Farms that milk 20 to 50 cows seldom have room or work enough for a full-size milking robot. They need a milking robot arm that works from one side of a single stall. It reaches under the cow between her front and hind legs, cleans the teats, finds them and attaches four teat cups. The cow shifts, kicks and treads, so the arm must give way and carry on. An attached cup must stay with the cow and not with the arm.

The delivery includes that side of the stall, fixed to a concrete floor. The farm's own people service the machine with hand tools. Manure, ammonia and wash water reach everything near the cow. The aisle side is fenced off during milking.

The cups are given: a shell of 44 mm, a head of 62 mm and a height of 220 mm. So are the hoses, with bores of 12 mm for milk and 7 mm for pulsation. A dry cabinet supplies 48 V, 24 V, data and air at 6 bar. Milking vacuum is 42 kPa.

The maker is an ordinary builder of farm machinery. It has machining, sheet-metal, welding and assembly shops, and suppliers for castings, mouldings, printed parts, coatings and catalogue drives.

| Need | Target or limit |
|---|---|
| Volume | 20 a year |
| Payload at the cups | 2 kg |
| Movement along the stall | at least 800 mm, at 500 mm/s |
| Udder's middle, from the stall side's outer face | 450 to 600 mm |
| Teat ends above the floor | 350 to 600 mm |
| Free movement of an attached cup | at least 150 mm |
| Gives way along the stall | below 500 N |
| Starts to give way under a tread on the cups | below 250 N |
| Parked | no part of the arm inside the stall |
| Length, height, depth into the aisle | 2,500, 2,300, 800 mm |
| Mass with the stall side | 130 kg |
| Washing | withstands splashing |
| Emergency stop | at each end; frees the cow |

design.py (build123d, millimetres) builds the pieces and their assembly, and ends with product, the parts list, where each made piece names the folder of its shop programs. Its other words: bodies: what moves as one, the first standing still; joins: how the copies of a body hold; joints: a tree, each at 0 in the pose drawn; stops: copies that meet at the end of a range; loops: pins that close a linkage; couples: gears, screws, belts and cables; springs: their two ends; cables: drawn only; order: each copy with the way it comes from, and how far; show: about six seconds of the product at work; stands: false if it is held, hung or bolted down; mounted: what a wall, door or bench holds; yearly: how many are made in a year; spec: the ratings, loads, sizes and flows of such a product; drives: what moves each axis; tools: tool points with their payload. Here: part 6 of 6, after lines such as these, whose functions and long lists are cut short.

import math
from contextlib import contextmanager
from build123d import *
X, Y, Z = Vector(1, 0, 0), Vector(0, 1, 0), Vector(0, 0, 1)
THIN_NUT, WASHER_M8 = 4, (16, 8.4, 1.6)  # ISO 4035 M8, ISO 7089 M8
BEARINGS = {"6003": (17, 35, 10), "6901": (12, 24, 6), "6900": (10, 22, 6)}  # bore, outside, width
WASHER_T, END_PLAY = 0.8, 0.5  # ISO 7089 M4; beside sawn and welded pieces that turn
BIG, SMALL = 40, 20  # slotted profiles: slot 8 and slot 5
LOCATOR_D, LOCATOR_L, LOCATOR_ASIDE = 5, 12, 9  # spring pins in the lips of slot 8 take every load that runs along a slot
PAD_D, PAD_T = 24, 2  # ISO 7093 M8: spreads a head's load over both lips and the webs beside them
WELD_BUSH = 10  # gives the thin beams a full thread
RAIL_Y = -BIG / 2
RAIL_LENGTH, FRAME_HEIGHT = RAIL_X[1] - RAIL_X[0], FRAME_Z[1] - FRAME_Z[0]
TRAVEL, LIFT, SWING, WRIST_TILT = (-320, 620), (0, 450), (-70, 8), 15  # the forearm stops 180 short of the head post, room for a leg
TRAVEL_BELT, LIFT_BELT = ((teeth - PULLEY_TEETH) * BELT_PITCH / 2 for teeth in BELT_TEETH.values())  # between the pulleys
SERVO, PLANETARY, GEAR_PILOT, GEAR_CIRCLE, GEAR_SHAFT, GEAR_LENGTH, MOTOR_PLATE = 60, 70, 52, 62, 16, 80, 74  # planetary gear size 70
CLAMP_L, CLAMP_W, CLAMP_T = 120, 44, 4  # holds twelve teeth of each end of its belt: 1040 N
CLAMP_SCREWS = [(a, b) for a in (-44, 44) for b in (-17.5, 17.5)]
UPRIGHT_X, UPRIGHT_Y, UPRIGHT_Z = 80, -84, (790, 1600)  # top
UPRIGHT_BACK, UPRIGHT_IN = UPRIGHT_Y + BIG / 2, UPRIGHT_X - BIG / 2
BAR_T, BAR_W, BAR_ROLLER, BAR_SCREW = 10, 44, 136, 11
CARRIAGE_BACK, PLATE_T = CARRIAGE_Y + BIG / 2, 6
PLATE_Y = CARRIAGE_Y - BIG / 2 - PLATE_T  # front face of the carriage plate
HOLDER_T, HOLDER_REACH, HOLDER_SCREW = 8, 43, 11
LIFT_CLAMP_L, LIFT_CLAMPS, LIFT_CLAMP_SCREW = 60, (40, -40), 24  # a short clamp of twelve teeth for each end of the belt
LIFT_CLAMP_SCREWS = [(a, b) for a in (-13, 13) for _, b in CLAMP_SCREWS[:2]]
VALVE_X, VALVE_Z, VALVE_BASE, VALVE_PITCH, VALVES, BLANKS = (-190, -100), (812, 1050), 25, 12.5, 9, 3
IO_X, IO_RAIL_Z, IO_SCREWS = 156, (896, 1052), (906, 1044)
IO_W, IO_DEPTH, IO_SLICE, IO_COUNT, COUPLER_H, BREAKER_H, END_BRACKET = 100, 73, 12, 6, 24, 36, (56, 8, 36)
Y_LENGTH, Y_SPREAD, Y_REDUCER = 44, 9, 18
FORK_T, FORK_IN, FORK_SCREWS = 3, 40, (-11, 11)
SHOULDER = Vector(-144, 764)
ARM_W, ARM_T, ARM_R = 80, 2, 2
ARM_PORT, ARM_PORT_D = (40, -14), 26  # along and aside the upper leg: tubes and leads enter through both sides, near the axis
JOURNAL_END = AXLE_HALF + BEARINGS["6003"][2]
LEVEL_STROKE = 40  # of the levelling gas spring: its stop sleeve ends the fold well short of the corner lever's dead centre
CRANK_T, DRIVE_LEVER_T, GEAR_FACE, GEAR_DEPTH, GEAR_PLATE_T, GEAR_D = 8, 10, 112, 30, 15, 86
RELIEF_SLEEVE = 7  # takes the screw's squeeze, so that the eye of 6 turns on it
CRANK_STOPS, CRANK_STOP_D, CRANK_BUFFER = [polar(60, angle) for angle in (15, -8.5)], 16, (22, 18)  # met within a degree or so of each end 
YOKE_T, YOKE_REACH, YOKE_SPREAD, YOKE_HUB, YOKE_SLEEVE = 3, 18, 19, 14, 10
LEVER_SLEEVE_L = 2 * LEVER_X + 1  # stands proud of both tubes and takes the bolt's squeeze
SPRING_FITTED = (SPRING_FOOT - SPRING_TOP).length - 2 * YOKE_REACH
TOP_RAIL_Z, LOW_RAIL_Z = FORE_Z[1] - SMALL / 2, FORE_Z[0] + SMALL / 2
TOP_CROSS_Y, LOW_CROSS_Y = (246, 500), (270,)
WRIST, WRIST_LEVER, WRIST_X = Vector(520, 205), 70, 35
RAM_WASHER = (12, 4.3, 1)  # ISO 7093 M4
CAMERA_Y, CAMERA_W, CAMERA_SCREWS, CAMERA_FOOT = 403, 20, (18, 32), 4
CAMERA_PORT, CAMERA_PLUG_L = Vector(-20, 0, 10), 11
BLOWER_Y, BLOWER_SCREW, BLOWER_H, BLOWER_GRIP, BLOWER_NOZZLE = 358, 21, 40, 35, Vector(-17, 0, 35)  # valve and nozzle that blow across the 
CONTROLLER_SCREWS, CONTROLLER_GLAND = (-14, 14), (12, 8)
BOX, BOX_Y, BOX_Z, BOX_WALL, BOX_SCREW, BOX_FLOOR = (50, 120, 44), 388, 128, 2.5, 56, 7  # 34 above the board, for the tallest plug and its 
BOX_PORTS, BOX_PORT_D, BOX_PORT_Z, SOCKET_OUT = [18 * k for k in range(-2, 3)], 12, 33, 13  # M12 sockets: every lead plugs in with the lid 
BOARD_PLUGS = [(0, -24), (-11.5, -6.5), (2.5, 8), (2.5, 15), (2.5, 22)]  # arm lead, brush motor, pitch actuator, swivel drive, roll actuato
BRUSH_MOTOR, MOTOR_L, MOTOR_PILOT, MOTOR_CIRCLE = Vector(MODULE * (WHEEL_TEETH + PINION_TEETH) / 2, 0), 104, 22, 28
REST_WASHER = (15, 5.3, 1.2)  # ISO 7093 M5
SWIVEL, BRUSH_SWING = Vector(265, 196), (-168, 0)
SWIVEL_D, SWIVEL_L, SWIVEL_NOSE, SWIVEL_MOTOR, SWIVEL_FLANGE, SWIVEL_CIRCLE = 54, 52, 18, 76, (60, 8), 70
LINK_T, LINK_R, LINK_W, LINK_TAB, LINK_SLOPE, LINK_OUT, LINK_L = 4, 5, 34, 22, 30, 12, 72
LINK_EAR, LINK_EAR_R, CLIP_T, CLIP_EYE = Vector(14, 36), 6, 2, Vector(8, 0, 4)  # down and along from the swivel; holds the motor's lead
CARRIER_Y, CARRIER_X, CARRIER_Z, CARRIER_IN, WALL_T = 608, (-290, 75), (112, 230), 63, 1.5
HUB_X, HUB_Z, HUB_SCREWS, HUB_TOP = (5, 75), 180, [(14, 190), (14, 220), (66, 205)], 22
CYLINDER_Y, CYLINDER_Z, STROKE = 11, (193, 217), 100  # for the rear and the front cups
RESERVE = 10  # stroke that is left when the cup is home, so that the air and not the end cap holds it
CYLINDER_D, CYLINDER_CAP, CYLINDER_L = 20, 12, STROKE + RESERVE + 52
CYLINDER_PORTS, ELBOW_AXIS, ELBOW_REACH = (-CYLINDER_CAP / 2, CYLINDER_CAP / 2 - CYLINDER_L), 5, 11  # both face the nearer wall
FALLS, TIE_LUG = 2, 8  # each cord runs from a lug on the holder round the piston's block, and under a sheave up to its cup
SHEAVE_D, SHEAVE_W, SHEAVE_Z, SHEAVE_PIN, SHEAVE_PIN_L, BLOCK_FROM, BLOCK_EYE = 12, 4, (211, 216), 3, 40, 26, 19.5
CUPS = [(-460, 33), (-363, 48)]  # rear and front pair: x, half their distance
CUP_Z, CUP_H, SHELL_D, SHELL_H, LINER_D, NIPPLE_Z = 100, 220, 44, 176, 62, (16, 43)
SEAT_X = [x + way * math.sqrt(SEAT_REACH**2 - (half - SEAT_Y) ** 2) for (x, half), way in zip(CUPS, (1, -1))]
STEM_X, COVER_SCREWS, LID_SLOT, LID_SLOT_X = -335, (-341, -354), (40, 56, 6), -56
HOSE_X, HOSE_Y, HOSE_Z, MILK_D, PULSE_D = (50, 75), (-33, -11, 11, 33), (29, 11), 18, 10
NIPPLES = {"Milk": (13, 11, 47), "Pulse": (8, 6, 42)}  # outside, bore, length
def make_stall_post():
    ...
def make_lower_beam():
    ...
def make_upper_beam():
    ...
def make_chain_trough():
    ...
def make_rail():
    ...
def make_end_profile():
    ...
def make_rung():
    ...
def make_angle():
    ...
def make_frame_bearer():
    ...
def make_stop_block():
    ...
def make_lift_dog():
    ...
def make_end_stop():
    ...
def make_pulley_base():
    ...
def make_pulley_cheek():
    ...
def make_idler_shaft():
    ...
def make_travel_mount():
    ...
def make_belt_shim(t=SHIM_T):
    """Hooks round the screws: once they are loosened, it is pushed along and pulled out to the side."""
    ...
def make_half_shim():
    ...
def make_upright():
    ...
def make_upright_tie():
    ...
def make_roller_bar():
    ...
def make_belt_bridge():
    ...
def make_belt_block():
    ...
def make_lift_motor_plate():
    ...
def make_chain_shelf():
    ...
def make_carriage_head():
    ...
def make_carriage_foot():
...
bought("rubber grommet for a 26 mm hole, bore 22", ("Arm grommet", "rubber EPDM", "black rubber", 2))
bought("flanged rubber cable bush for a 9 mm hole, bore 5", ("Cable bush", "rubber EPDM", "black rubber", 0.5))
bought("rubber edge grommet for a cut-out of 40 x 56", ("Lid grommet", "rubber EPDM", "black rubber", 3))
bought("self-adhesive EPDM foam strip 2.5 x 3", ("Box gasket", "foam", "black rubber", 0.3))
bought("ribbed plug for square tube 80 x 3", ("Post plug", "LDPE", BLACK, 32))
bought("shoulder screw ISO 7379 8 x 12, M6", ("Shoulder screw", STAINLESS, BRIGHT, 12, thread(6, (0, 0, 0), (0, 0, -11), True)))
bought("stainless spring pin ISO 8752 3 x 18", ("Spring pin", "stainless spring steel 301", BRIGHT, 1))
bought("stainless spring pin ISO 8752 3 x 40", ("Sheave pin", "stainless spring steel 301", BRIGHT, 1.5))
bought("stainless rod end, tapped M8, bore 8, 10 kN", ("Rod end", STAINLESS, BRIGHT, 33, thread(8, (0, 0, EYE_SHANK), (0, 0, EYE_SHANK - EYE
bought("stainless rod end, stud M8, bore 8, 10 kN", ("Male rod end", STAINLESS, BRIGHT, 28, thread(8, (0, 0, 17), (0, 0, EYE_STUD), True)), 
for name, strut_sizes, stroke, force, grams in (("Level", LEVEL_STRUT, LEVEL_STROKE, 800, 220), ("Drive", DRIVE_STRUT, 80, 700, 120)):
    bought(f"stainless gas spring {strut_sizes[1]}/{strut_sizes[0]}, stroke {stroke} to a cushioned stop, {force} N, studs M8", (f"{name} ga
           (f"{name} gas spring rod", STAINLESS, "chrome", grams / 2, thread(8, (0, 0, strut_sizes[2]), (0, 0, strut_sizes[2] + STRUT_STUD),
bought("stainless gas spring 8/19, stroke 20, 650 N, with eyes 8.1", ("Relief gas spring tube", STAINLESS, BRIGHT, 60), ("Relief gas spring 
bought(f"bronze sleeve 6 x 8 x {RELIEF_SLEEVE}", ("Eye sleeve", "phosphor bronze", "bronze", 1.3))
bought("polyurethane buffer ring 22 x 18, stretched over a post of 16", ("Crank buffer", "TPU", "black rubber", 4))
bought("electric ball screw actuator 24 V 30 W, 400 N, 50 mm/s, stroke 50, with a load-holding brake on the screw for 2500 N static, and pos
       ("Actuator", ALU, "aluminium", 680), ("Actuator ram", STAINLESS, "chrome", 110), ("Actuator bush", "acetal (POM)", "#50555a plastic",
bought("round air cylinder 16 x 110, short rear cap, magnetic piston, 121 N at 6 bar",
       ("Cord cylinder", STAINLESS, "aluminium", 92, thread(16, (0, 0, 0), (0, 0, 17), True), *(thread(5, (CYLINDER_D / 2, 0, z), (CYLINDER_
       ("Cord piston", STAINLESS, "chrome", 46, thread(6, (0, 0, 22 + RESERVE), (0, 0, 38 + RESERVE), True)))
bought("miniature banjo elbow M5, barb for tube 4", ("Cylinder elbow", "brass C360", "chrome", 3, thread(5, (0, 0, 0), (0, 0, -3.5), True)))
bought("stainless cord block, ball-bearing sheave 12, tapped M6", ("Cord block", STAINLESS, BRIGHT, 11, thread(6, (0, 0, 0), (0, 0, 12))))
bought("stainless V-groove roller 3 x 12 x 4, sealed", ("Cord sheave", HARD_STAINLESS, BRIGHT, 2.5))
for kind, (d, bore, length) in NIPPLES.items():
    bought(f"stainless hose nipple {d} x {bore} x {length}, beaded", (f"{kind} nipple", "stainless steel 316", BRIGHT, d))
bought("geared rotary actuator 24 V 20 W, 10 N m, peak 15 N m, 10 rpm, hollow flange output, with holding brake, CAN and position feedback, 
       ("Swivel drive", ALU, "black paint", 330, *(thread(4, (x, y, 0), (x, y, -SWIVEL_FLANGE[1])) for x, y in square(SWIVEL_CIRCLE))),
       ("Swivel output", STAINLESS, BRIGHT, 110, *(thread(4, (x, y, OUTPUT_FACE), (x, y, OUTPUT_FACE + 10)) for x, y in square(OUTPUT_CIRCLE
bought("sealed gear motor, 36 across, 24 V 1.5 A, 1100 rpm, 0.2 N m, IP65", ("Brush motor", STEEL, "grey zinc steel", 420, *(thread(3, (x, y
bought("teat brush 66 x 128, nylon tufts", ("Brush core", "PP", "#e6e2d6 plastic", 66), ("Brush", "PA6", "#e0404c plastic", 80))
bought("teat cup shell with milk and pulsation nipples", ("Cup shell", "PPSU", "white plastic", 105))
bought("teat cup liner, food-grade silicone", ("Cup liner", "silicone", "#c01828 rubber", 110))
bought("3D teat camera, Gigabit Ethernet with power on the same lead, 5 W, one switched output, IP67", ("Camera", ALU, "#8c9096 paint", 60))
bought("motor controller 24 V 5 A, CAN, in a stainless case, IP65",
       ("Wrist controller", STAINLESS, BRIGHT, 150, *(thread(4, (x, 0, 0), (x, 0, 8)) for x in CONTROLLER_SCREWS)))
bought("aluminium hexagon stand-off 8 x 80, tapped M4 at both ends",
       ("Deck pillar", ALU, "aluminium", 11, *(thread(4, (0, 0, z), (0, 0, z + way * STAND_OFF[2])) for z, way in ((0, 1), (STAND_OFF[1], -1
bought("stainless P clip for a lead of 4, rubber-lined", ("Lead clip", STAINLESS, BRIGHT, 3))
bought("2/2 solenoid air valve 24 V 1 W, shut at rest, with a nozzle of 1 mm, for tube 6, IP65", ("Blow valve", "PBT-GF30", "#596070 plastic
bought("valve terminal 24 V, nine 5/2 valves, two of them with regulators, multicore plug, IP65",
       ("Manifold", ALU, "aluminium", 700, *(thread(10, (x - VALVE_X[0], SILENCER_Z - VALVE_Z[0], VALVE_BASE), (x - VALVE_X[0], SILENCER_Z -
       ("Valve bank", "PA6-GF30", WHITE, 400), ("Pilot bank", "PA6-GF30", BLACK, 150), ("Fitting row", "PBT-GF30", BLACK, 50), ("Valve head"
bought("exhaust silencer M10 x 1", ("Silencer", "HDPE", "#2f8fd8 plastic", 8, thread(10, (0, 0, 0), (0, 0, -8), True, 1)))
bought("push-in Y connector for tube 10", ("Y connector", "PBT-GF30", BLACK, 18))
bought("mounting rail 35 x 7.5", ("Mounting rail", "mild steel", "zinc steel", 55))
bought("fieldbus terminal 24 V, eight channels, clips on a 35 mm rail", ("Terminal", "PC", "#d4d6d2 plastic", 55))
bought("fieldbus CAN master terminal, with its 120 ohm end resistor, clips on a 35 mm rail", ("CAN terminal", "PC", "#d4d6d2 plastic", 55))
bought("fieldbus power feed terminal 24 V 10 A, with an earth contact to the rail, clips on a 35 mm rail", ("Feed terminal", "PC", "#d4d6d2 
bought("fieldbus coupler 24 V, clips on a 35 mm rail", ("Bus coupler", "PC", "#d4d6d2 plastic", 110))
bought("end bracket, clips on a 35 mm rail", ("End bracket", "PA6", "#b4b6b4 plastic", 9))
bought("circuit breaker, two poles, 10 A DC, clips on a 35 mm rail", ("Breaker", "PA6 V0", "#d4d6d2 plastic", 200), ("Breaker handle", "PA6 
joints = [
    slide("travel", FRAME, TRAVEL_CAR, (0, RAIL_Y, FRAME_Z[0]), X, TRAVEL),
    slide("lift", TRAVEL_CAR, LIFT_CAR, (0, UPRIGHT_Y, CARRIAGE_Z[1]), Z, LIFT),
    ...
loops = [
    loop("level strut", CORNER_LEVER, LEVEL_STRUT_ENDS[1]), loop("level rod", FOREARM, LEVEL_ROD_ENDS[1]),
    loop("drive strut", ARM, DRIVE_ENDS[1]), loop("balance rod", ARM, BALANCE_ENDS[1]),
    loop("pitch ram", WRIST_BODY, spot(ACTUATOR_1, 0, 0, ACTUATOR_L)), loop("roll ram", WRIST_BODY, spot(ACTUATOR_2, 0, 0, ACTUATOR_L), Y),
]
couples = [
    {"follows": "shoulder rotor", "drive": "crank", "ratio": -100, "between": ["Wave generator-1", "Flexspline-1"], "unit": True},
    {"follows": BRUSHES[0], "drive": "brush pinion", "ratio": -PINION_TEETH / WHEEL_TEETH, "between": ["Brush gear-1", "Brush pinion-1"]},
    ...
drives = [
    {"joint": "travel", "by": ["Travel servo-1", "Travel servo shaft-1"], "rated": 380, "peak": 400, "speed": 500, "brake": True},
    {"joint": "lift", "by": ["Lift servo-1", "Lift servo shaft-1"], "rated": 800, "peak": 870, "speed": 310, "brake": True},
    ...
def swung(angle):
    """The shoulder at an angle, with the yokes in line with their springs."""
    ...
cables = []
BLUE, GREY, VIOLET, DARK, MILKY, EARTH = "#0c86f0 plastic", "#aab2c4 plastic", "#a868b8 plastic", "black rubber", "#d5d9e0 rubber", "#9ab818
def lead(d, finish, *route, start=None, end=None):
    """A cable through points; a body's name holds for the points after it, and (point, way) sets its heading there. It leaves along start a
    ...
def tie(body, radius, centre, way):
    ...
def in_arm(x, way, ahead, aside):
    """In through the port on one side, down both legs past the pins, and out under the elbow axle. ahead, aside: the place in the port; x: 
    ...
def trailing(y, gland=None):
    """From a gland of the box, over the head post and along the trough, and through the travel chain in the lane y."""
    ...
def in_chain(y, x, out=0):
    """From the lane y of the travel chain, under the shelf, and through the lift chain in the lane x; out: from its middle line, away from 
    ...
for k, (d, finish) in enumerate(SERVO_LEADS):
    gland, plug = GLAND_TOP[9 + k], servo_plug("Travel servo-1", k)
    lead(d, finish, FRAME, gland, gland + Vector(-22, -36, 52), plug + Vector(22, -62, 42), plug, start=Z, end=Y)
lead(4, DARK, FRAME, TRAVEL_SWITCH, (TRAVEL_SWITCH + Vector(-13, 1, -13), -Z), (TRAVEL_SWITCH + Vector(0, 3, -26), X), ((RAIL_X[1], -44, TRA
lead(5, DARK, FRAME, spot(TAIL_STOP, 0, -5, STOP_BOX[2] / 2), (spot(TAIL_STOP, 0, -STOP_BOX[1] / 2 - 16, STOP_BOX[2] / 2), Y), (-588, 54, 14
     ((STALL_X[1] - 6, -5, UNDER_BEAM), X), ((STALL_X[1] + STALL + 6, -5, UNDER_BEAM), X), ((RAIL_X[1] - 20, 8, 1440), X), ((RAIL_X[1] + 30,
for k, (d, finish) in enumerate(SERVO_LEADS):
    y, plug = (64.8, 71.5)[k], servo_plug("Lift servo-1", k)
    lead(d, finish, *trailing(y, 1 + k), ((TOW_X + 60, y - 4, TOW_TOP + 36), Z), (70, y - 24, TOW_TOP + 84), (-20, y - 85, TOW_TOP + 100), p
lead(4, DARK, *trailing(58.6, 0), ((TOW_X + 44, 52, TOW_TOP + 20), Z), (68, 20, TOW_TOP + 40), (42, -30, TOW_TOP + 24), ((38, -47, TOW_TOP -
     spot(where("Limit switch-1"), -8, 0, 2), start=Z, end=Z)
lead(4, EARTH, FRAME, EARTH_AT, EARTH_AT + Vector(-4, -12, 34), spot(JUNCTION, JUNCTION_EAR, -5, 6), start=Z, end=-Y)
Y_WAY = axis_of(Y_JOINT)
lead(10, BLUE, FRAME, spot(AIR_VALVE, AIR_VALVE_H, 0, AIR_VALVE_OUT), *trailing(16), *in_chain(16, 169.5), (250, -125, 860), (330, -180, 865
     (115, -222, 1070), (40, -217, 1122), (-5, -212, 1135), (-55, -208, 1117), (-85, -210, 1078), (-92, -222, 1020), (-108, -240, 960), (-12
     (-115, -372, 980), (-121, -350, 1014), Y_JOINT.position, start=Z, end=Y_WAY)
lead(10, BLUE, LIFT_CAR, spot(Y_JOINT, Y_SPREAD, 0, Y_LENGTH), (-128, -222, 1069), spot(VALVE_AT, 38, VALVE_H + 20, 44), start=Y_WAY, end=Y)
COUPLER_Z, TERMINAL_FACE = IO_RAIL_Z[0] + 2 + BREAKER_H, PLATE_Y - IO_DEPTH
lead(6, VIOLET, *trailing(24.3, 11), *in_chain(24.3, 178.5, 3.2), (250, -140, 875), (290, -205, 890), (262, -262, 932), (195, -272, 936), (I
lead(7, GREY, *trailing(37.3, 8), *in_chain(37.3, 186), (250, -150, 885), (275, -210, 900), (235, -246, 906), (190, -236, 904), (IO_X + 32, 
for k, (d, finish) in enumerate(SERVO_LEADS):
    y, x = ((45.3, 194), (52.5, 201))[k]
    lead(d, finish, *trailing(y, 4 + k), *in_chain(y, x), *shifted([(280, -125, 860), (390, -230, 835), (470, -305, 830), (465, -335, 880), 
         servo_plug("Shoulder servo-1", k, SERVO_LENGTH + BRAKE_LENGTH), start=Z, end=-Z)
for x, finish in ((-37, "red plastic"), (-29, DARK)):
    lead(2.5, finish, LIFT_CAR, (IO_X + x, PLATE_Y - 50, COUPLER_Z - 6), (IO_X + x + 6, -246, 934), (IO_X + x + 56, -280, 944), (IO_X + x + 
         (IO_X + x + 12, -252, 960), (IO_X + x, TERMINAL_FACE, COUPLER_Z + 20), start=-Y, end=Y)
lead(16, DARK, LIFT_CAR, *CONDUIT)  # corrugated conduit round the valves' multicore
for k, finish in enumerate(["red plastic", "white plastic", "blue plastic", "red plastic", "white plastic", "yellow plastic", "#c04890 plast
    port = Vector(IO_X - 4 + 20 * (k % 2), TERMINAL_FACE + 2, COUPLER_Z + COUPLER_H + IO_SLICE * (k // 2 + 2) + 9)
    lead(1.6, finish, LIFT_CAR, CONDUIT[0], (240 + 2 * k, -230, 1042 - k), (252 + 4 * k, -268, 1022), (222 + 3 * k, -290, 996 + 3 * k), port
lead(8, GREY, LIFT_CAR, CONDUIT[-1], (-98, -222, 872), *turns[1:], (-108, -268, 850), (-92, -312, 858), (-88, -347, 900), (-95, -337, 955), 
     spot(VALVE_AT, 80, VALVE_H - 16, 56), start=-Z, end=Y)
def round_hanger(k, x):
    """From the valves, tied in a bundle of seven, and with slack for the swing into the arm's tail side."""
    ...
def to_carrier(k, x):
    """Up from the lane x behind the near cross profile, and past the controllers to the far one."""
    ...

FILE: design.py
def to_elbow(nose, cap):
    """Down through the lid, and along the wall to the elbow on a cylinder's nose (cap 0) or rear cap (1)."""
    out, way, upper = axis_of(nose, X), X * (2 * cap - 1), nose.position.Z > CYLINDER_Z[0]
    barb = spot(nose, CYLINDER_D / 2 + ELBOW_AXIS, 0, CYLINDER_PORTS[cap]) - way * ELBOW_REACH
    foot = Vector(LID_SLOT_X, CARRIER_Y, barb.Z) + out * 23.5 + way * (13 if upper else 7)
    top = Vector(foot.X, foot.Y, LID_Z + 4)
    return [CARRIER, top + Vector(0, -22, 36), (top, -Z), (foot + Z * 12, -Z), (foot + way * 12 + out * 1.5, way), barb]


for k, valve in enumerate((8, 7, 6, 5, 1, 0)):
    lane = 4 - 7 * k
    fitting, over, cap = spot(VALVE_AT, PORT_X - 18, SLICES[BLANKS + valve], PORT_OUT - 8), to_carrier(k, lane), k // 4
    lead(6, BLUE, LIFT_CAR, fitting, fitting + Vector(-24, 4, -10 - 1.5 * valve), *round_hanger(k, lane), *over, start=-X, end=Y)
    outlet = Vector(over[-1]) + Y * 22
    lead(9, BLACK, FOREARM, over[-1], outlet)  # reducing connector; a Y for each pair of rear caps
    for nose in NOSES[2 * k - 8:2 * k - 6] if cap else [NOSES[k]]:
        lead(4, BLUE, FOREARM, outlet + X * 2 * cap * axis_of(nose, X).Y, *to_elbow(nose, cap), start=Y, end=X * (2 * cap - 1))
for valve in (2, 3, 4):
    lead(7, BLUE, LIFT_CAR, *(spot(VALVE_AT, PORT_X - out, SLICES[BLANKS + valve], PORT_OUT - 8) for out in (18, 26)))  # blanking plug of a spare valve
lead(12, BLACK, LIFT_CAR, *(spot(Y_JOINT, -Y_SPREAD, 0, Y_LENGTH + out) for out in (0, Y_REDUCER)))  # plug-in reducer
lead(6, BLUE, LIFT_CAR, spot(Y_JOINT, -Y_SPREAD, 0, Y_LENGTH + Y_REDUCER), (-170, -236, 1052), (-216, -218, 1004), (-228, -194, 920), *round_hanger(6, 11), (28, 264, 228), (60, 276, 258),
     spot(BLOWER, 0, -BLOWER_SCREW - 17, 12), start=Y_WAY, end=Y)


def terminal(k):
    return Vector(IO_X + 36, TERMINAL_FACE + 2, COUPLER_Z + COUPLER_H + IO_SLICE * k + 3)


def box_plug(k, way):
    """An angled M12 plug on a socket of the board's box, and the socket's short lead to the board. The cable arrives at it along way."""
    socket = spot(BOX_AT, -BOX[0] / 2, BOX_PORTS[k], BOX_PORT_Z)
    lead(14, BLACK, FOREARM, socket - X * SOCKET_OUT, socket - X * (SOCKET_OUT + 20))
    lead(2, GREY, FOREARM, socket + X * (BOX_WALL + 6), spot(BOX_AT, *BOARD_PLUGS[k], BOX_FLOOR + 7), start=X, end=-Z)
    return socket - X * (SOCKET_OUT + 13) - way * 7


SHEATH_END, CAMERA_PLUG = terminal(0) + Vector(30, -34, -10), spot(CAMERA, CAMERA_PORT - X * CAMERA_PLUG_L)
for port in (terminal(0), terminal(0) - X * 20, terminal(1), terminal(1) - X * 20, terminal(2) - X * 20):  # 24 V, 0 V, the CAN pair, and the brush's signal
    lead(1.6, GREY, LIFT_CAR, port, SHEATH_END, start=-Y, end=X)

lead(6, GREY, LIFT_CAR, SHEATH_END, (250, -276, 946), (305, -296, 945), (380, -330, 922), (430, -354, 845), (442, -350, 755), (408, -325, 660), (335, -272, 602), (250, -208, 640), (180, -180, 724),
     ((125, -180, 742), -X), *in_arm(19, 1, 4, 0), (17, 274, 168), (13, 310, 161), box_plug(0, Y), start=X, end=Y)
lead(6, DARK, *trailing(30.6, 7), *in_chain(30.6, 178.5, -3.2), (222, -118, 850), (215, -160, 772), ((125, -178, 750), -X), *in_arm(27, 1, -3, 4), (30, 276, 160), (33, 322, 146), (32, 380, 136),
     ((28, 448, 140), Y), ((14, 479, 186), Z), (10, 462, 226), (20, 420, 252), CAMERA_PLUG, start=Z, end=X)
lead(13, "white plastic", FOREARM, CAMERA_PLUG, spot(CAMERA, CAMERA_PORT))
lead(3, DARK, FOREARM, spot(CAMERA, -3, -CAMERA_W / 2, 10), spot(BLOWER, -3, BLOWER_SCREW + 9, 10))
EARTH_SCREW = spot(CAMERA, 0, CAMERA_SCREWS[1], CAMERA_FOOT + 2)  # ring terminals on toothed washers
lead(3, EARTH, LIFT_CAR, (IO_X, PLATE_Y - 3, IO_SCREWS[1] + 3.5), (IO_X + 14, -170, 1062), (IO_X + 50, -170, 1050), (IO_X + 68, -172, 1000), (222, -180, 860), (196, -184, 768), ((125, -186, 750), -X),
     *in_arm(33, 1, -3, -4), (56, 256, 198), ((76, 284, 204), Y), ((76, 380, 214), Y), (62, 424, 234), (64, EARTH_SCREW.Y, 254), EARTH_SCREW - X * 3.5, start=Z, end=X)
lead(3, EARTH, FOREARM, EARTH_SCREW + Y * 3.5, (72, 496, 258), (30, 540, 262), CARRIER, (12, 570, 250), (WRIST_X - 3.5, CARRIER_Y - HUB_TOP, LID_Z + 6), start=Y, end=X)
lead(4, DARK, LIFT_CAR, terminal(2), terminal(2) + Vector(22, -30, -12), (240, -236, 900), (226, -196, 795), (160, -156, 756), point(JOURNAL_END + 19, SHOULDER), start=-Y, end=-X)
SWIVEL_BACK, GLANDS = SWIVEL_L - SWIVEL_NOSE, [spot(place, 0, 0, -CONTROLLER_GLAND[1]) for place in CONTROLLERS]
lead(4, GREY, BRUSH_ARM, spot(MOTOR_AT, 0, -8, MOTOR_L), ((-124, 66, 136), X), ((-111, 82, 134), Y), (-103, 170, 146), (-102, 212, 163),
     *((spot(CLIP, CLIP_EYE + Y * y), axis_of(CLIP, -Y)) for y in (5, -5)), (-116, 250, 182), (-119, 261, 193), (spot(LINK, 0, 0, LINK_T + 3), X), FOREARM, (spot(SWIVEL_AT, 0, 0, SWIVEL_BACK - 2), X),
     (-18, 267, 184), (4, 300, 156), (10, 345, 132), box_plug(1, Z), start=-Y, end=Z)  # through the swivel drive's bore
lead(4, DARK, FOREARM, spot(SWIVEL_AT, 0, -18, SWIVEL_BACK), (-18, 268, 162), (-2, 304, 149), (4, 345, 124), (10, 378, 128), box_plug(2, Z), start=X, end=Z)
for k, gland in enumerate(GLANDS):
    lead(4, DARK, FOREARM, gland + Y * 2.5, ((12, 31)[k], 322, 153), (17 + 5 * k, 360, 132), (15 + 4 * k, 394 + 18 * k, 130), box_plug(3 + k, Z), start=-Z, end=Z)
lead(4, DARK, "pitch actuator", spot(ACTUATOR_1, 0, 30, 134), spot(ACTUATOR_1, -12, 34, 152), FOREARM, ((5, 436, 176), -Y), ((5, 330, 176), -Y), (0, 306, 165), GLANDS[0] - Y * 2.5, start=Y, end=Z)
ROLL_LANE = CARRIER_Y - 23.5
lead(4, DARK, "roll actuator", spot(ACTUATOR_2, 0, 30, 134), CARRIER, ((-33, CARRIER_Y - 12, 165), -Y), ((-45, ROLL_LANE, 167), -X), ((LID_SLOT_X, ROLL_LANE, 180), Z), ((LID_SLOT_X, ROLL_LANE, LID_Z + 4), Z),
     (-52, 560, 258), FOREARM, ((-46, 500, 257), -Y), ((-44, 480, 232), -Z), ((-40, 479, 192), -Z), (-10, 472, 177), ((24, 440, 177), -Y), ((32, 330, 177), -Y), (40, 306, 165), GLANDS[1] - Y * 2.5, start=X, end=Z)

for k, ((name, foot, seat, level), nose, sheave) in enumerate(zip(CUP_PLACES, NOSES, SHEAVES)):
    eye, r = spot(nose, 0, 0, BLOCK_FROM + RESERVE + BLOCK_EYE), SHEAVE_D / 2
    lead(2, "white plastic", CARRIER, (STEM_X + TIE_LUG / 2, CARRIER_Y + axis_of(nose, X).Y * 3, level + r), f"{name} piston", (eye + Z * r, X), (eye + X * r, -Z), (eye - Z * r, -X),
         CARRIER, (sheave - Z * r, -X), (sheave - X * r, Z), name, seat + Z * 6, end=Z)
    lane, flank = HOSE_Y[(1, 2, 0, 3)[k]], axis_of(nose, X).Y
    for kind, d, z, top, inner, under in zip(NIPPLES, (MILK_D, PULSE_D), NIPPLE_Z, HOSE_Z, (0, 15), ((40, 76), (16, 98))):
        nipple, low, out = foot + Vector(SHELL_D / 2 - 3, 0, z) + NIPPLE_WAY * 14, 62 + inner, (165, 275, 280, 250)[(1, 2, 0, 3)[k]] - inner
        between = [(CUPS[1][0], CARRIER_Y + flank * under[0], under[1])] if k < 2 else []  # a rear cup's milk hose passes under the front cup, its pulse hose between the front cups
        lead(d, MILKY if d == MILK_D else "#b4b0d0 rubber", name, nipple, CARRIER, *between, (-255, (575, 615)[k == 3] + lane, low + 8), (-130, 540 + lane, low), (40, 548 + lane, low), (out - 45, 570 + lane, low + 22),
             (out + 25, 595 + lane, 175), ((out - 45, CARRIER_Y + lane, LID_Z + top), -X), (HOSE_X[0] + NIPPLES[kind][2] - 12, CARRIER_Y + lane, LID_Z + top), start=NIPPLE_WAY)
for radius, centre, way in ((11, (-222, -178, 845), (0, 1, -8)), (19, (120, -212, 1068), (-5, 1, 2)), (17, (-112, -254, 857), (1, -2, 0)), (17, (-100, -264, 662), (1, -2, 0))):
    tie(LIFT_CAR, radius, centre, way)
tie(CARRIER, 17, (-190, 520, 70), (4, -1, 0))
tie(CARRIER, 18, (294, CARRIER_Y - 24, 175), Z)
tie(FOREARM, 16, (-14, TOP_CROSS_Y[0], TOP_RAIL_Z), X)


if __name__ == "__main__":
    assembly = Compound(children=[
        *placed("Stall post", make_stall_post()),  # Stall post
        *placed("Lower beam", make_lower_beam()),  # Lower beam
        *placed("Upper beam", make_upper_beam()),  # Upper beam
        *placed("Chain trough", make_chain_trough()),  # Chain trough
        *placed("Post plug", make_post_plug()),  # Post plug
        *placed("Weld bush", make_sleeve(WELD_BUSH, 6, WELD_BUSH)),  # Weld bush
        *placed("Rail", make_rail()),  # Rail
        *placed("Rung", make_rung()),  # Rung
        *placed("End profile", make_end_profile()),  # End profile
        *placed("Large washer M8", make_sleeve(PAD_D, WASHER_M8[1], PAD_T)),  # Large washer M8
        *placed("Travel track", make_track(RAIL_LENGTH)),  # Travel track
        *placed("Angle", make_angle()),  # Angle
        *placed("Frame bearer", make_frame_bearer()),  # Frame bearer
        *placed("Upright tie", make_upright_tie()),  # Upright tie
        *placed("Half shim", make_half_shim()),  # Half shim
        *placed("Belt shim", make_belt_shim()),  # Belt shim
        *placed("Pulley cheek", make_pulley_cheek()),  # Pulley cheek
        *placed("Pulley base", make_pulley_base()),  # Pulley base
        *placed("Idler pulley", make_pulley(BEARINGS["6900"][0], False)),  # Idler pulley
        *placed("Idler shaft", make_idler_shaft()),  # Idler shaft
        *placed("Upright", make_upright()),  # Upright
        *placed("Lift track", make_track(UPRIGHT_Z[1] - UPRIGHT_Z[0] - BIG)),  # Lift track
        *placed("Roller bar", make_roller_bar()),  # Roller bar
        *placed("Locating pin", make_pin(LOCATOR_D, LOCATOR_L)),  # Locating pin
        *placed("Travel roller stud", make_roller_stud(RAIL_Y - UPRIGHT_BACK - BAR_T, BAR_T)),  # Travel roller stud
        *placed("Travel roller", make_roller_wheel()),  # Travel roller
        *placed("Belt bridge", make_belt_bridge()),  # Belt bridge
        *placed("Stop block", make_stop_block()),  # Stop block
        *placed("Buffer", make_buffer()),  # Buffer
        *placed("Limit switch", make_limit_switch()),  # Limit switch
        *placed("Travel mount", make_travel_mount()),  # Travel mount
        *placed("Travel servo", make_geared_servo()),  # Travel servo
        *placed("Travel servo shaft", make_gear_shaft("Travel")),  # Travel servo shaft
        *placed("Drive pulley", make_pulley(GEAR_SHAFT, True)),  # Drive pulley
        *placed("Axle washer", make_axle_washer()),  # Axle washer
        *placed("Belt block", make_belt_block()),  # Belt block
        *placed("Belt clamp", make_belt_clamp(CLAMP_L, CLAMP_SCREWS)),  # Belt clamp
        *placed("Travel belt", make_belt(TRAVEL_BELT, False)),  # Travel belt
        *placed("End stop", make_end_stop()),  # End stop
        *placed("Junction box", make_junction_box()),  # Junction box
        *placed("Stop button", make_stop_button()),  # Stop button
        *placed("Stop box", make_stop_box()),  # Stop box
        *placed("Air valve", make_air_valve()),  # Air valve
        *placed("Travel chain anchor", make_travel_chain_anchor()),  # Travel chain anchor
        *placed("Carriage plate", make_carriage_plate()),  # Carriage plate
        *placed("Gear plate", make_gear_plate()),  # Gear plate
        *placed("Level bracket", make_level_bracket()),  # Level bracket
        *placed("Carriage foot", make_carriage_foot()),  # Carriage foot
        *placed("Roller holder", make_roller_holder()),  # Roller holder
        *placed("Lift roller stud", make_roller_stud(UPRIGHT_Y - CARRIAGE_BACK - HOLDER_T, HOLDER_T)),  # Lift roller stud
        *placed("Lift roller", make_roller_wheel()),  # Lift roller
        *placed("Carriage head", make_carriage_head()),  # Carriage head
        *placed("Lift belt plate", make_lift_belt_plate()),  # Lift belt plate
        *placed("Lift dog", make_lift_dog()),  # Lift dog
        *placed("Cable chain", make_chain()),  # Cable chain
        *placed("Lift motor plate", make_lift_motor_plate()),  # Lift motor plate
        *placed("Lift servo", make_geared_servo()),  # Lift servo
        *placed("Lift servo shaft", make_gear_shaft("Lift")),  # Lift servo shaft
        *placed("Lift belt clamp", make_belt_clamp(LIFT_CLAMP_L, LIFT_CLAMP_SCREWS)),  # Lift belt clamp
        *placed("Lift belt", make_belt(LIFT_BELT, True)),  # Lift belt
        *placed("Travel chain", make_travel_chain()),  # Travel chain
        *placed("Chain shelf", make_chain_shelf()),  # Chain shelf
        *placed("Lift chain anchor", make_lift_chain_anchor()),  # Lift chain anchor
        *placed("Arm tail side", make_arm_tail_side()),  # Arm tail side
        *placed("Arm outer strip", make_arm_outer_strip()),  # Arm outer strip
        *placed("Arm inner strip", make_arm_inner_strip()),  # Arm inner strip
        *placed("Axle", make_axle()),  # Axle
        *placed("Drive pin", make_drive_pin()),  # Drive pin
        *placed("Balance pin", make_balance_pin()),  # Balance pin
        *placed("Corner pin", make_corner_pin()),  # Corner pin
        *placed("Arm head side", make_arm_head_side()),  # Arm head side
        *placed("Arm grommet", make_grommet(ARM_PORT_D, ARM_PORT_D, ARM_PORT_D / 2, ARM_T)),  # Arm grommet
        *placed("Tail hanger", make_tail_hanger()),  # Tail hanger
        *placed("Head hanger", make_head_hanger()),  # Head hanger
        *placed("Magnet screw", make_magnet_screw()),  # Magnet screw
        *placed("Arm encoder", make_arm_encoder()),  # Arm encoder
        *placed("Tail gusset", make_tail_gusset()),  # Tail gusset
        *placed("Outrigger", make_outrigger()),  # Outrigger
        *placed("Washer M4", make_sleeve(9, 4.3, WASHER_T)),  # Washer M4
        *placed("Head gusset", make_head_gusset()),  # Head gusset
        *placed("Spring fork", make_spring_fork()),  # Spring fork
        *placed("Tail elbow block", make_tail_elbow_block()),  # Tail elbow block
        *placed("Nose strip", make_nose_strip()),  # Nose strip
        *placed("Head elbow block", make_head_elbow_block()),  # Head elbow block
        *placed("Forearm tail side", make_forearm_tail_side()),  # Forearm tail side
        *placed("Forearm top rail", make_forearm_top_rail()),  # Forearm top rail
        *placed("Forearm low rail", make_forearm_low_rail()),  # Forearm low rail
        *placed("Large washer M5", make_sleeve(*REST_WASHER)),  # Large washer M5
        *placed("Large washer M4", make_sleeve(*RAM_WASHER)),  # Large washer M4
        *placed("Pivot block", make_pivot_block()),  # Pivot block
        *placed("Bush 10", make_bush(10, 16)),  # Bush 10
        *placed("Swivel plate", make_swivel_plate()),  # Swivel plate
        *placed("Swivel drive", make_swivel_drive()),  # Swivel drive
        *placed("Swivel output", make_swivel_output()),  # Swivel output
        *placed("Forearm cross", make_forearm_cross()),  # Forearm cross
        *placed("Rod block", make_rod_block()),  # Rod block
        *placed("Cross wall", make_cross_wall()),  # Cross wall
        *placed("Forearm anchor", make_forearm_anchor()),  # Forearm anchor
        *placed("Tail spacer", make_tail_spacer()),  # Tail spacer
        *placed("Wrist support", make_wrist_support()),  # Wrist support
        *placed("Wrist dowel", make_pin(10, 32)),  # Wrist dowel
        *placed("Wrist axle", make_wrist_axle()),  # Wrist axle
        *placed("Wrist pin", make_wrist_pin()),  # Wrist pin
        *placed("Actuator", make_actuator()),  # Actuator
        *placed("Actuator ram", make_actuator_rod()),  # Actuator ram
        *placed("Actuator bush", make_actuator_bush()),  # Actuator bush
        *placed("Shoulder screw", make_shoulder_screw()),  # Shoulder screw
        *placed("Head spacer", make_head_spacer()),  # Head spacer
        *placed("Forearm head side", make_forearm_head_side()),  # Forearm head side
        *placed("Board box", make_board_box()),  # Board box
        *placed("Arm board", make_arm_board()),  # Arm board
        *placed("Box socket", make_box_socket()),  # Box socket
        *placed("Socket nut", make_socket_nut()),  # Socket nut
        *placed("Box gasket", make_box_gasket()),  # Box gasket
        *placed("Board lid", make_board_lid()),  # Board lid
        *placed("Camera", make_camera()),  # Camera
        *placed("Blow valve", make_blow_valve()),  # Blow valve
        *placed("Corner hub", make_corner_hub()),  # Corner hub
        *placed("Corner plate", make_corner_plate()),  # Corner plate
        *placed("Corner web", make_corner_web()),  # Corner web
        *placed("Pin washer", make_pin_washer()),  # Pin washer
        *placed("Level gas spring tube", make_strut_tube(*LEVEL_STRUT, stroke=LEVEL_STROKE)),  # Level gas spring tube
        *placed("Level gas spring rod", make_strut_rod(*LEVEL_STRUT)),  # Level gas spring rod
        *placed("Rod end", make_rod_end(False)),  # Rod end
        *placed("Rod end ball", make_eye_ball()),  # Rod end ball
        *placed("Level rod", make_level_rod()),  # Level rod
        *placed("Male rod end", make_rod_end(True)),  # Male rod end
        *placed("Male rod end ball", make_eye_ball()),  # Male rod end ball
        *placed("Washer M8", make_sleeve(*WASHER_M8)),  # Washer M8
        *placed("Thin nut M8", make_nut(8, True)),  # Thin nut M8
        *placed("Gear housing", make_gear_housing()),  # Gear housing
        *placed("Flexspline", make_flexspline()),  # Flexspline
        *placed("Wave generator", make_wave_generator()),  # Wave generator
        *placed("Shoulder servo", make_shoulder_servo()),  # Shoulder servo
        *placed("Shoulder servo shaft", make_servo_shaft()),  # Shoulder servo shaft
        *placed("Crank stop", make_crank_stop()),  # Crank stop
        *placed("Crank buffer", make_sleeve(CRANK_BUFFER[0], CRANK_STOP_D - 0.5, CRANK_BUFFER[1])),  # Crank buffer
        *placed("Drive lever", make_drive_lever()),  # Drive lever
        *placed("Crank dowel", make_pin(10, CRANK_T + DRIVE_LEVER_T)),  # Crank dowel
        *placed("Crank", make_crank()),  # Crank
        *placed("Crank pivot", make_crank_pivot()),  # Crank pivot
        *placed("Relief gas spring tube", make_strut_tube(*RELIEF_STRUT, eyes=True)),  # Relief gas spring tube
        *placed("Relief gas spring rod", make_strut_rod(*RELIEF_STRUT, eyes=True)),  # Relief gas spring rod
        *placed("Eye sleeve", make_sleeve(8, 6, RELIEF_SLEEVE)),  # Eye sleeve
        *placed("Drive gas spring tube", make_strut_tube(*DRIVE_STRUT)),  # Drive gas spring tube
        *placed("Drive gas spring rod", make_strut_rod(*DRIVE_STRUT)),  # Drive gas spring rod
        *placed("Forearm floor", make_forearm_floor()),  # Forearm floor
        *placed("Deck pillar", make_stand_off()),  # Deck pillar
        *placed("Forearm deck", make_forearm_deck()),  # Forearm deck
        *placed("Wrist controller", make_wrist_controller()),  # Wrist controller
        *placed("Lever tie", make_lever_tie()),  # Lever tie
        *placed("Balance lever", make_balance_lever()),  # Balance lever
        *placed("Lever lug", make_lever_lug()),  # Lever lug
        *placed("Yoke hub", make_yoke_hub()),  # Yoke hub
        *placed("Yoke", make_yoke()),  # Yoke
        *placed("Lever sleeve", make_sleeve(YOKE_SLEEVE, 8.1, LEVER_SLEEVE_L)),  # Lever sleeve
        *placed("Pivot plate", make_pivot_plate()),  # Pivot plate
        *placed("Lever pin", make_lever_pin()),  # Lever pin
        *placed("Balance rod", make_balance_rod()),  # Balance rod
        *placed("Fork sleeve", make_sleeve(YOKE_SLEEVE, 8.1, FORK_IN)),  # Fork sleeve
        *placed("Balance spring", make_balance_spring()),  # Balance spring
        *placed("Manifold", make_manifold()),  # Manifold
        *placed("Valve bank", make_valve_bank()),  # Valve bank
        *placed("Pilot bank", make_pilot_bank()),  # Pilot bank
        *placed("Fitting row", make_fitting_row()),  # Fitting row
        *placed("Valve head", make_valve_head()),  # Valve head
        *placed("Silencer", make_silencer()),  # Silencer
        *placed("Y connector", make_y_connector()),  # Y connector
        *placed("Mounting rail", make_din_rail()),  # Mounting rail
        *placed("Breaker", make_breaker()),  # Breaker
        *placed("Breaker handle", make_breaker_handle()),  # Breaker handle
        *placed("Bus coupler", make_coupler()),  # Bus coupler
        *placed("Feed terminal", make_terminal()),  # Feed terminal
        *placed("CAN terminal", make_terminal()),  # CAN terminal
        *placed("Terminal", make_terminal()),  # Terminal
        *placed("End bracket", make_end_bracket()),  # End bracket
        *placed("Brush arm", make_brush_arm()),  # Brush arm
        *placed("Brush link", make_brush_link()),  # Brush link
        *placed("Brush flange", make_brush_flange()),  # Brush flange
        *placed("Brush arm cap", make_brush_arm_cap()),  # Brush arm cap
        *placed("Cable bush", make_bush(5, LINK_T + 1, 2.3)),  # Cable bush
        *placed("Lead clip", make_lead_clip()),  # Lead clip
        *placed("Brush motor", make_brush_motor()),  # Brush motor
        *placed("Brush motor shaft", make_brush_motor_shaft()),  # Brush motor shaft
        *placed("Brush pinion", make_brush_pinion()),  # Brush pinion
        *placed("Brush spindle", make_brush_spindle()),  # Brush spindle
        *placed("Brush gear", make_brush_gear()),  # Brush gear
        *placed("Spring pin", make_pin(3, GEAR_HUB_D)),  # Spring pin
        *placed("Brush frame", make_brush_frame()),  # Brush frame
        *placed("Brush core", make_brush_core()),  # Brush core
        *placed("Brush", make_brush()),  # Brush
        *placed("Brush cap", make_brush_cap()),  # Brush cap
        *placed("Brush rest", make_brush_rest()),  # Brush rest
        *placed("Guard rod", make_guard_rod()),  # Guard rod
        *placed("Carrier far wall", make_carrier_far_wall()),  # Carrier far wall
        *placed("Bulkhead", make_bulkhead()),  # Bulkhead
        *placed("Cord cylinder", make_cylinder()),  # Cord cylinder
        *placed("Cord piston", make_cylinder_rod()),  # Cord piston
        *placed("Cord block", make_cord_block()),  # Cord block
        *placed("Cylinder elbow", make_cylinder_elbow()),  # Cylinder elbow
        *placed("Carrier hub", make_carrier_hub()),  # Carrier hub
        *placed("Bush 16", make_bush(16, 17)),  # Bush 16
        *placed("Nose block", make_nose_block()),  # Nose block
        *placed("Cup head", make_cup_head()),  # Cup head
        *placed("Head cap", make_head_cap()),  # Head cap
        *placed("Cup strut", make_cup_strut()),  # Cup strut
        *placed("Cup stay", make_cup_stay()),  # Cup stay
        *placed("Cord sheave", make_cord_sheave()),  # Cord sheave
        *placed("Sheave pin", make_pin(SHEAVE_PIN, SHEAVE_PIN_L)),  # Sheave pin
        *placed("Carrier anchor", make_carrier_anchor()),  # Carrier anchor
        *placed("Carrier spacer", make_carrier_spacer()),  # Carrier spacer
        *placed("Carrier near wall", make_carrier_near_wall()),  # Carrier near wall
        *placed("Window pane", make_window_pane()),  # Window pane
        *placed("Carrier lid", make_carrier_lid()),  # Carrier lid
        *placed("Lid grommet", make_grommet(*LID_SLOT, WALL_T)),  # Lid grommet
        *placed("Lid tab", make_lid_tab()),  # Lid tab
        *placed("Nose cover", make_nose_cover()),  # Nose cover
        *placed("Hose block", make_hose_block()),  # Hose block
        *placed("Milk nipple", make_hose_nipple("Milk")),  # Milk nipple
        *placed("Pulse nipple", make_hose_nipple("Pulse")),  # Pulse nipple
        *placed("Cup shell", make_cup_shell()),  # Cup shell
        *placed("Cup collar", make_cup_collar()),  # Cup collar
        *placed("Cup liner", make_cup_liner()),  # Cup liner
        *placed("Hose guard", make_hose_guard()),  # Hose guard
        *placed("Bearing 6003 inner ring", make_ring("6003", False)),  # Bearing 6003 inner ring
        *placed("Bearing 6003 outer ring", make_ring("6003", True)),  # Bearing 6003 outer ring
        *placed("Bearing 6900 inner ring", make_ring("6900", False)),  # Bearing 6900 inner ring
        *placed("Bearing 6900 outer ring", make_ring("6900", True)),  # Bearing 6900 outer ring
        *placed("Bearing 6901 inner ring", make_ring("6901", False)),  # Bearing 6901 inner ring
        *placed("Bearing 6901 outer ring", make_ring("6901", True)),  # Bearing 6901 outer ring
        *placed("Button screw M4x10", make_screw("Button", 4, 10)),  # Button screw M4x10
        *placed("Button screw M4x12", make_screw("Button", 4, 12)),  # Button screw M4x12
        *placed("Button screw M4x6", make_screw("Button", 4, 6)),  # Button screw M4x6
        *placed("Button screw M4x8", make_screw("Button", 4, 8)),  # Button screw M4x8
        *placed("Button screw M5x14", make_screw("Button", 5, 14)),  # Button screw M5x14
        *placed("Button screw M5x35", make_screw("Button", 5, 35)),  # Button screw M5x35

        *placed("Button screw M6x12", make_screw("Button", 6, 12)),  # Button screw M6x12
        *placed("Button screw M6x14", make_screw("Button", 6, 14)),  # Button screw M6x14
        *placed("Button screw M8x20", make_screw("Button", 8, 20)),  # Button screw M8x20
        *placed("Button screw M8x25", make_screw("Button", 8, 25)),  # Button screw M8x25
        *placed("Button screw M8x80", make_screw("Button", 8, 80)),  # Button screw M8x80
        *placed("Cap screw M3x8", make_screw("Cap", 3, 8)),  # Cap screw M3x8
        *placed("Cap screw M4x10", make_screw("Cap", 4, 10)),  # Cap screw M4x10
        *placed("Cap screw M4x12", make_screw("Cap", 4, 12)),  # Cap screw M4x12
        *placed("Cap screw M4x14", make_screw("Cap", 4, 14)),  # Cap screw M4x14
        *placed("Cap screw M4x32", make_screw("Cap", 4, 32)),  # Cap screw M4x32
        *placed("Cap screw M4x35", make_screw("Cap", 4, 35)),  # Cap screw M4x35
        *placed("Cap screw M4x40", make_screw("Cap", 4, 40)),  # Cap screw M4x40
        *placed("Cap screw M4x50", make_screw("Cap", 4, 50)),  # Cap screw M4x50
        *placed("Cap screw M4x6", make_screw("Cap", 4, 6)),  # Cap screw M4x6
        *placed("Cap screw M5x12", make_screw("Cap", 5, 12)),  # Cap screw M5x12
        *placed("Cap screw M5x16", make_screw("Cap", 5, 16)),  # Cap screw M5x16
        *placed("Cap screw M5x20", make_screw("Cap", 5, 20)),  # Cap screw M5x20
        *placed("Cap screw M5x22", make_screw("Cap", 5, 22)),  # Cap screw M5x22
        *placed("Cap screw M5x30", make_screw("Cap", 5, 30)),  # Cap screw M5x30
        *placed("Cap screw M5x40", make_screw("Cap", 5, 40)),  # Cap screw M5x40
        *placed("Cap screw M5x50", make_screw("Cap", 5, 50)),  # Cap screw M5x50
        *placed("Cap screw M6x10", make_screw("Cap", 6, 10)),  # Cap screw M6x10
        *placed("Cap screw M6x12", make_screw("Cap", 6, 12)),  # Cap screw M6x12
        *placed("Cap screw M6x14", make_screw("Cap", 6, 14)),  # Cap screw M6x14
        *placed("Cap screw M6x16", make_screw("Cap", 6, 16)),  # Cap screw M6x16
        *placed("Cap screw M6x18", make_screw("Cap", 6, 18)),  # Cap screw M6x18
        *placed("Cap screw M6x20", make_screw("Cap", 6, 20)),  # Cap screw M6x20
        *placed("Cap screw M6x22", make_screw("Cap", 6, 22)),  # Cap screw M6x22
        *placed("Cap screw M6x30", make_screw("Cap", 6, 30)),  # Cap screw M6x30
        *placed("Cap screw M6x40", make_screw("Cap", 6, 40)),  # Cap screw M6x40
        *placed("Cap screw M6x45", make_screw("Cap", 6, 45)),  # Cap screw M6x45
        *placed("Cap screw M8x12", make_screw("Cap", 8, 12)),  # Cap screw M8x12
        *placed("Cap screw M8x20", make_screw("Cap", 8, 20)),  # Cap screw M8x20
        *placed("Cap screw M8x25", make_screw("Cap", 8, 25)),  # Cap screw M8x25
        *placed("Cap screw M8x30", make_screw("Cap", 8, 30)),  # Cap screw M8x30
        *placed("Cap screw M8x55", make_screw("Cap", 8, 55)),  # Cap screw M8x55
        *placed("Countersunk screw M4x10", make_screw("Countersunk", 4, 10)),  # Countersunk screw M4x10
        *placed("Countersunk screw M4x12", make_screw("Countersunk", 4, 12)),  # Countersunk screw M4x12
        *placed("Countersunk screw M4x20", make_screw("Countersunk", 4, 20)),  # Countersunk screw M4x20
        *placed("Countersunk screw M5x12", make_screw("Countersunk", 5, 12)),  # Countersunk screw M5x12
        *placed("Countersunk screw M5x16", make_screw("Countersunk", 5, 16)),  # Countersunk screw M5x16
        *placed("Countersunk screw M8x20", make_screw("Countersunk", 8, 20)),  # Countersunk screw M8x20
        *placed("Set screw M4x5", make_screw("Set", 4, 5)),  # Set screw M4x5
        *placed("Set screw M4x8", make_screw("Set", 4, 8)),  # Set screw M4x8
        *placed("Set screw M5x6", make_screw("Set", 5, 6)),  # Set screw M5x6
        *placed("Set screw M8x8", make_screw("Set", 8, 8)),  # Set screw M8x8
        *placed("Nut M10", make_nut(10)),  # Nut M10
        *placed("Nut M4", make_nut(4)),  # Nut M4
        *placed("Nut M5", make_nut(5)),  # Nut M5
        *placed("Nut M8", make_nut(8)),  # Nut M8
        *placed("Slot nut 5", make_slot_nut(5)),  # Slot nut 5
        *placed("Slot nut 8", make_slot_nut(8)),  # Slot nut 8
        *placed("Spacer 11x5", make_sleeve(*sleeve_kinds["Spacer 11x5"])),  # Spacer 11x5
        *placed("Spacer 14x17", make_sleeve(*sleeve_kinds["Spacer 14x17"])),  # Spacer 14x17
        *placed("Spacer 14x7", make_sleeve(*sleeve_kinds["Spacer 14x7"])),  # Spacer 14x7
        *placed("Spacer 15x9.2", make_sleeve(*sleeve_kinds["Spacer 15x9.2"])),  # Spacer 15x9.2
        *placed("Spacer 16x5", make_sleeve(*sleeve_kinds["Spacer 16x5"])),  # Spacer 16x5
        *placed("Spacer 18x4.5", make_sleeve(*sleeve_kinds["Spacer 18x4.5"])),  # Spacer 18x4.5
        *placed("Tapping screw", make_tapping_screw()),  # Tapping screw
    ])

product = {
    "name": "Compact rail-mounted milking robot",
    "yearly": 20,
    "pieces": pieces,
    "bodies": bodies,
    "joins": joins,
    "joints": joints,
    "loops": loops,
    "couples": couples,
    "drives": drives,
    "stops": [*({"joint": "travel", "at": end, "between": [upright, buffer]} for end, upright, buffer in zip(TRAVEL, uprights, travel_buffers)),
              *({"joint": "lift", "at": end, "between": [lift_dog, buffer]} for end, buffer in zip(LIFT, lift_buffers)),
              {"joint": BRUSH_ARM, "at": BRUSH_SWING[1], "between": [brush_frame, "Guard rod-1"]}],
    "springs": [{"copy": copy, "from": ["top yoke", list(hook)], "to": ["foot yoke", list(hook + SPRING_WAY * SPRING_FITTED)]} for copy, hook in zip(balance_springs, SPRING_HOOKS)],
    "cables": cables,
    "order": tidy(order),
    "tools": [{"on": cup_head, "at": [sum(SEAT_X) / 2, CARRIER_Y, CUP_Z + CUP_H], "payload_kg": 2}],
    "show": [
        {"move": {"lift": 260, **swung(-25)}, "seconds": 0.7},
        {"move": {**swung(-68), "travel": 300}, "seconds": 0.8},
        {"move": {**swung(-20), "travel": -190, BRUSH_ARM: BRUSH_SWING[0], "wrist pitch": 0, "wrist roll": -12}, "seconds": 1},
        {"move": {**swung(6), "lift": 170, "wrist pitch": 0, "wrist roll": -12}, "seconds": 0.6},
        {"move": {"brush pinion": 1440}, "seconds": 0.6, "steady": True},
        {"move": {**swung(-30), "lift": 200, "wrist pitch": 0, "wrist roll": 0}, "seconds": 0.5},
        {"move": {BRUSH_ARM: 0, "travel": 0, "wrist pitch": 10, "wrist roll": 0}, "seconds": 0.7},
        {"move": {**swung(-15), "lift": 260, "wrist pitch": 0, "wrist roll": 0}, "seconds": 0.6},
        {"move": {"lift": 260 - FALLS * 60, **{f"{name} piston": 60 for name, *_ in CUP_PLACES}}, "seconds": 0.7},
        {"move": {**swung(0), "lift": 0, **{f"{name} piston": 0 for name, *_ in CUP_PLACES}}, "seconds": 0.6},
    ],
    "stands": False,
    "mounted": [tail_post, head_post],  # both are set in the floor, and drawn only down to it
    "spec": {"grams": 113000, "volts": 48,
             "flows": [{"of": "milk", "bar": 0.42, "in": list(foot + Z * (CUP_H - 5)), "out": list(foot + Vector(SHELL_D / 2 - 3, 0, NIPPLE_Z[0]) + NIPPLE_WAY * 19), "bore": 9}
                       for _, foot, _, _ in CUP_PLACES[:1]]},
}
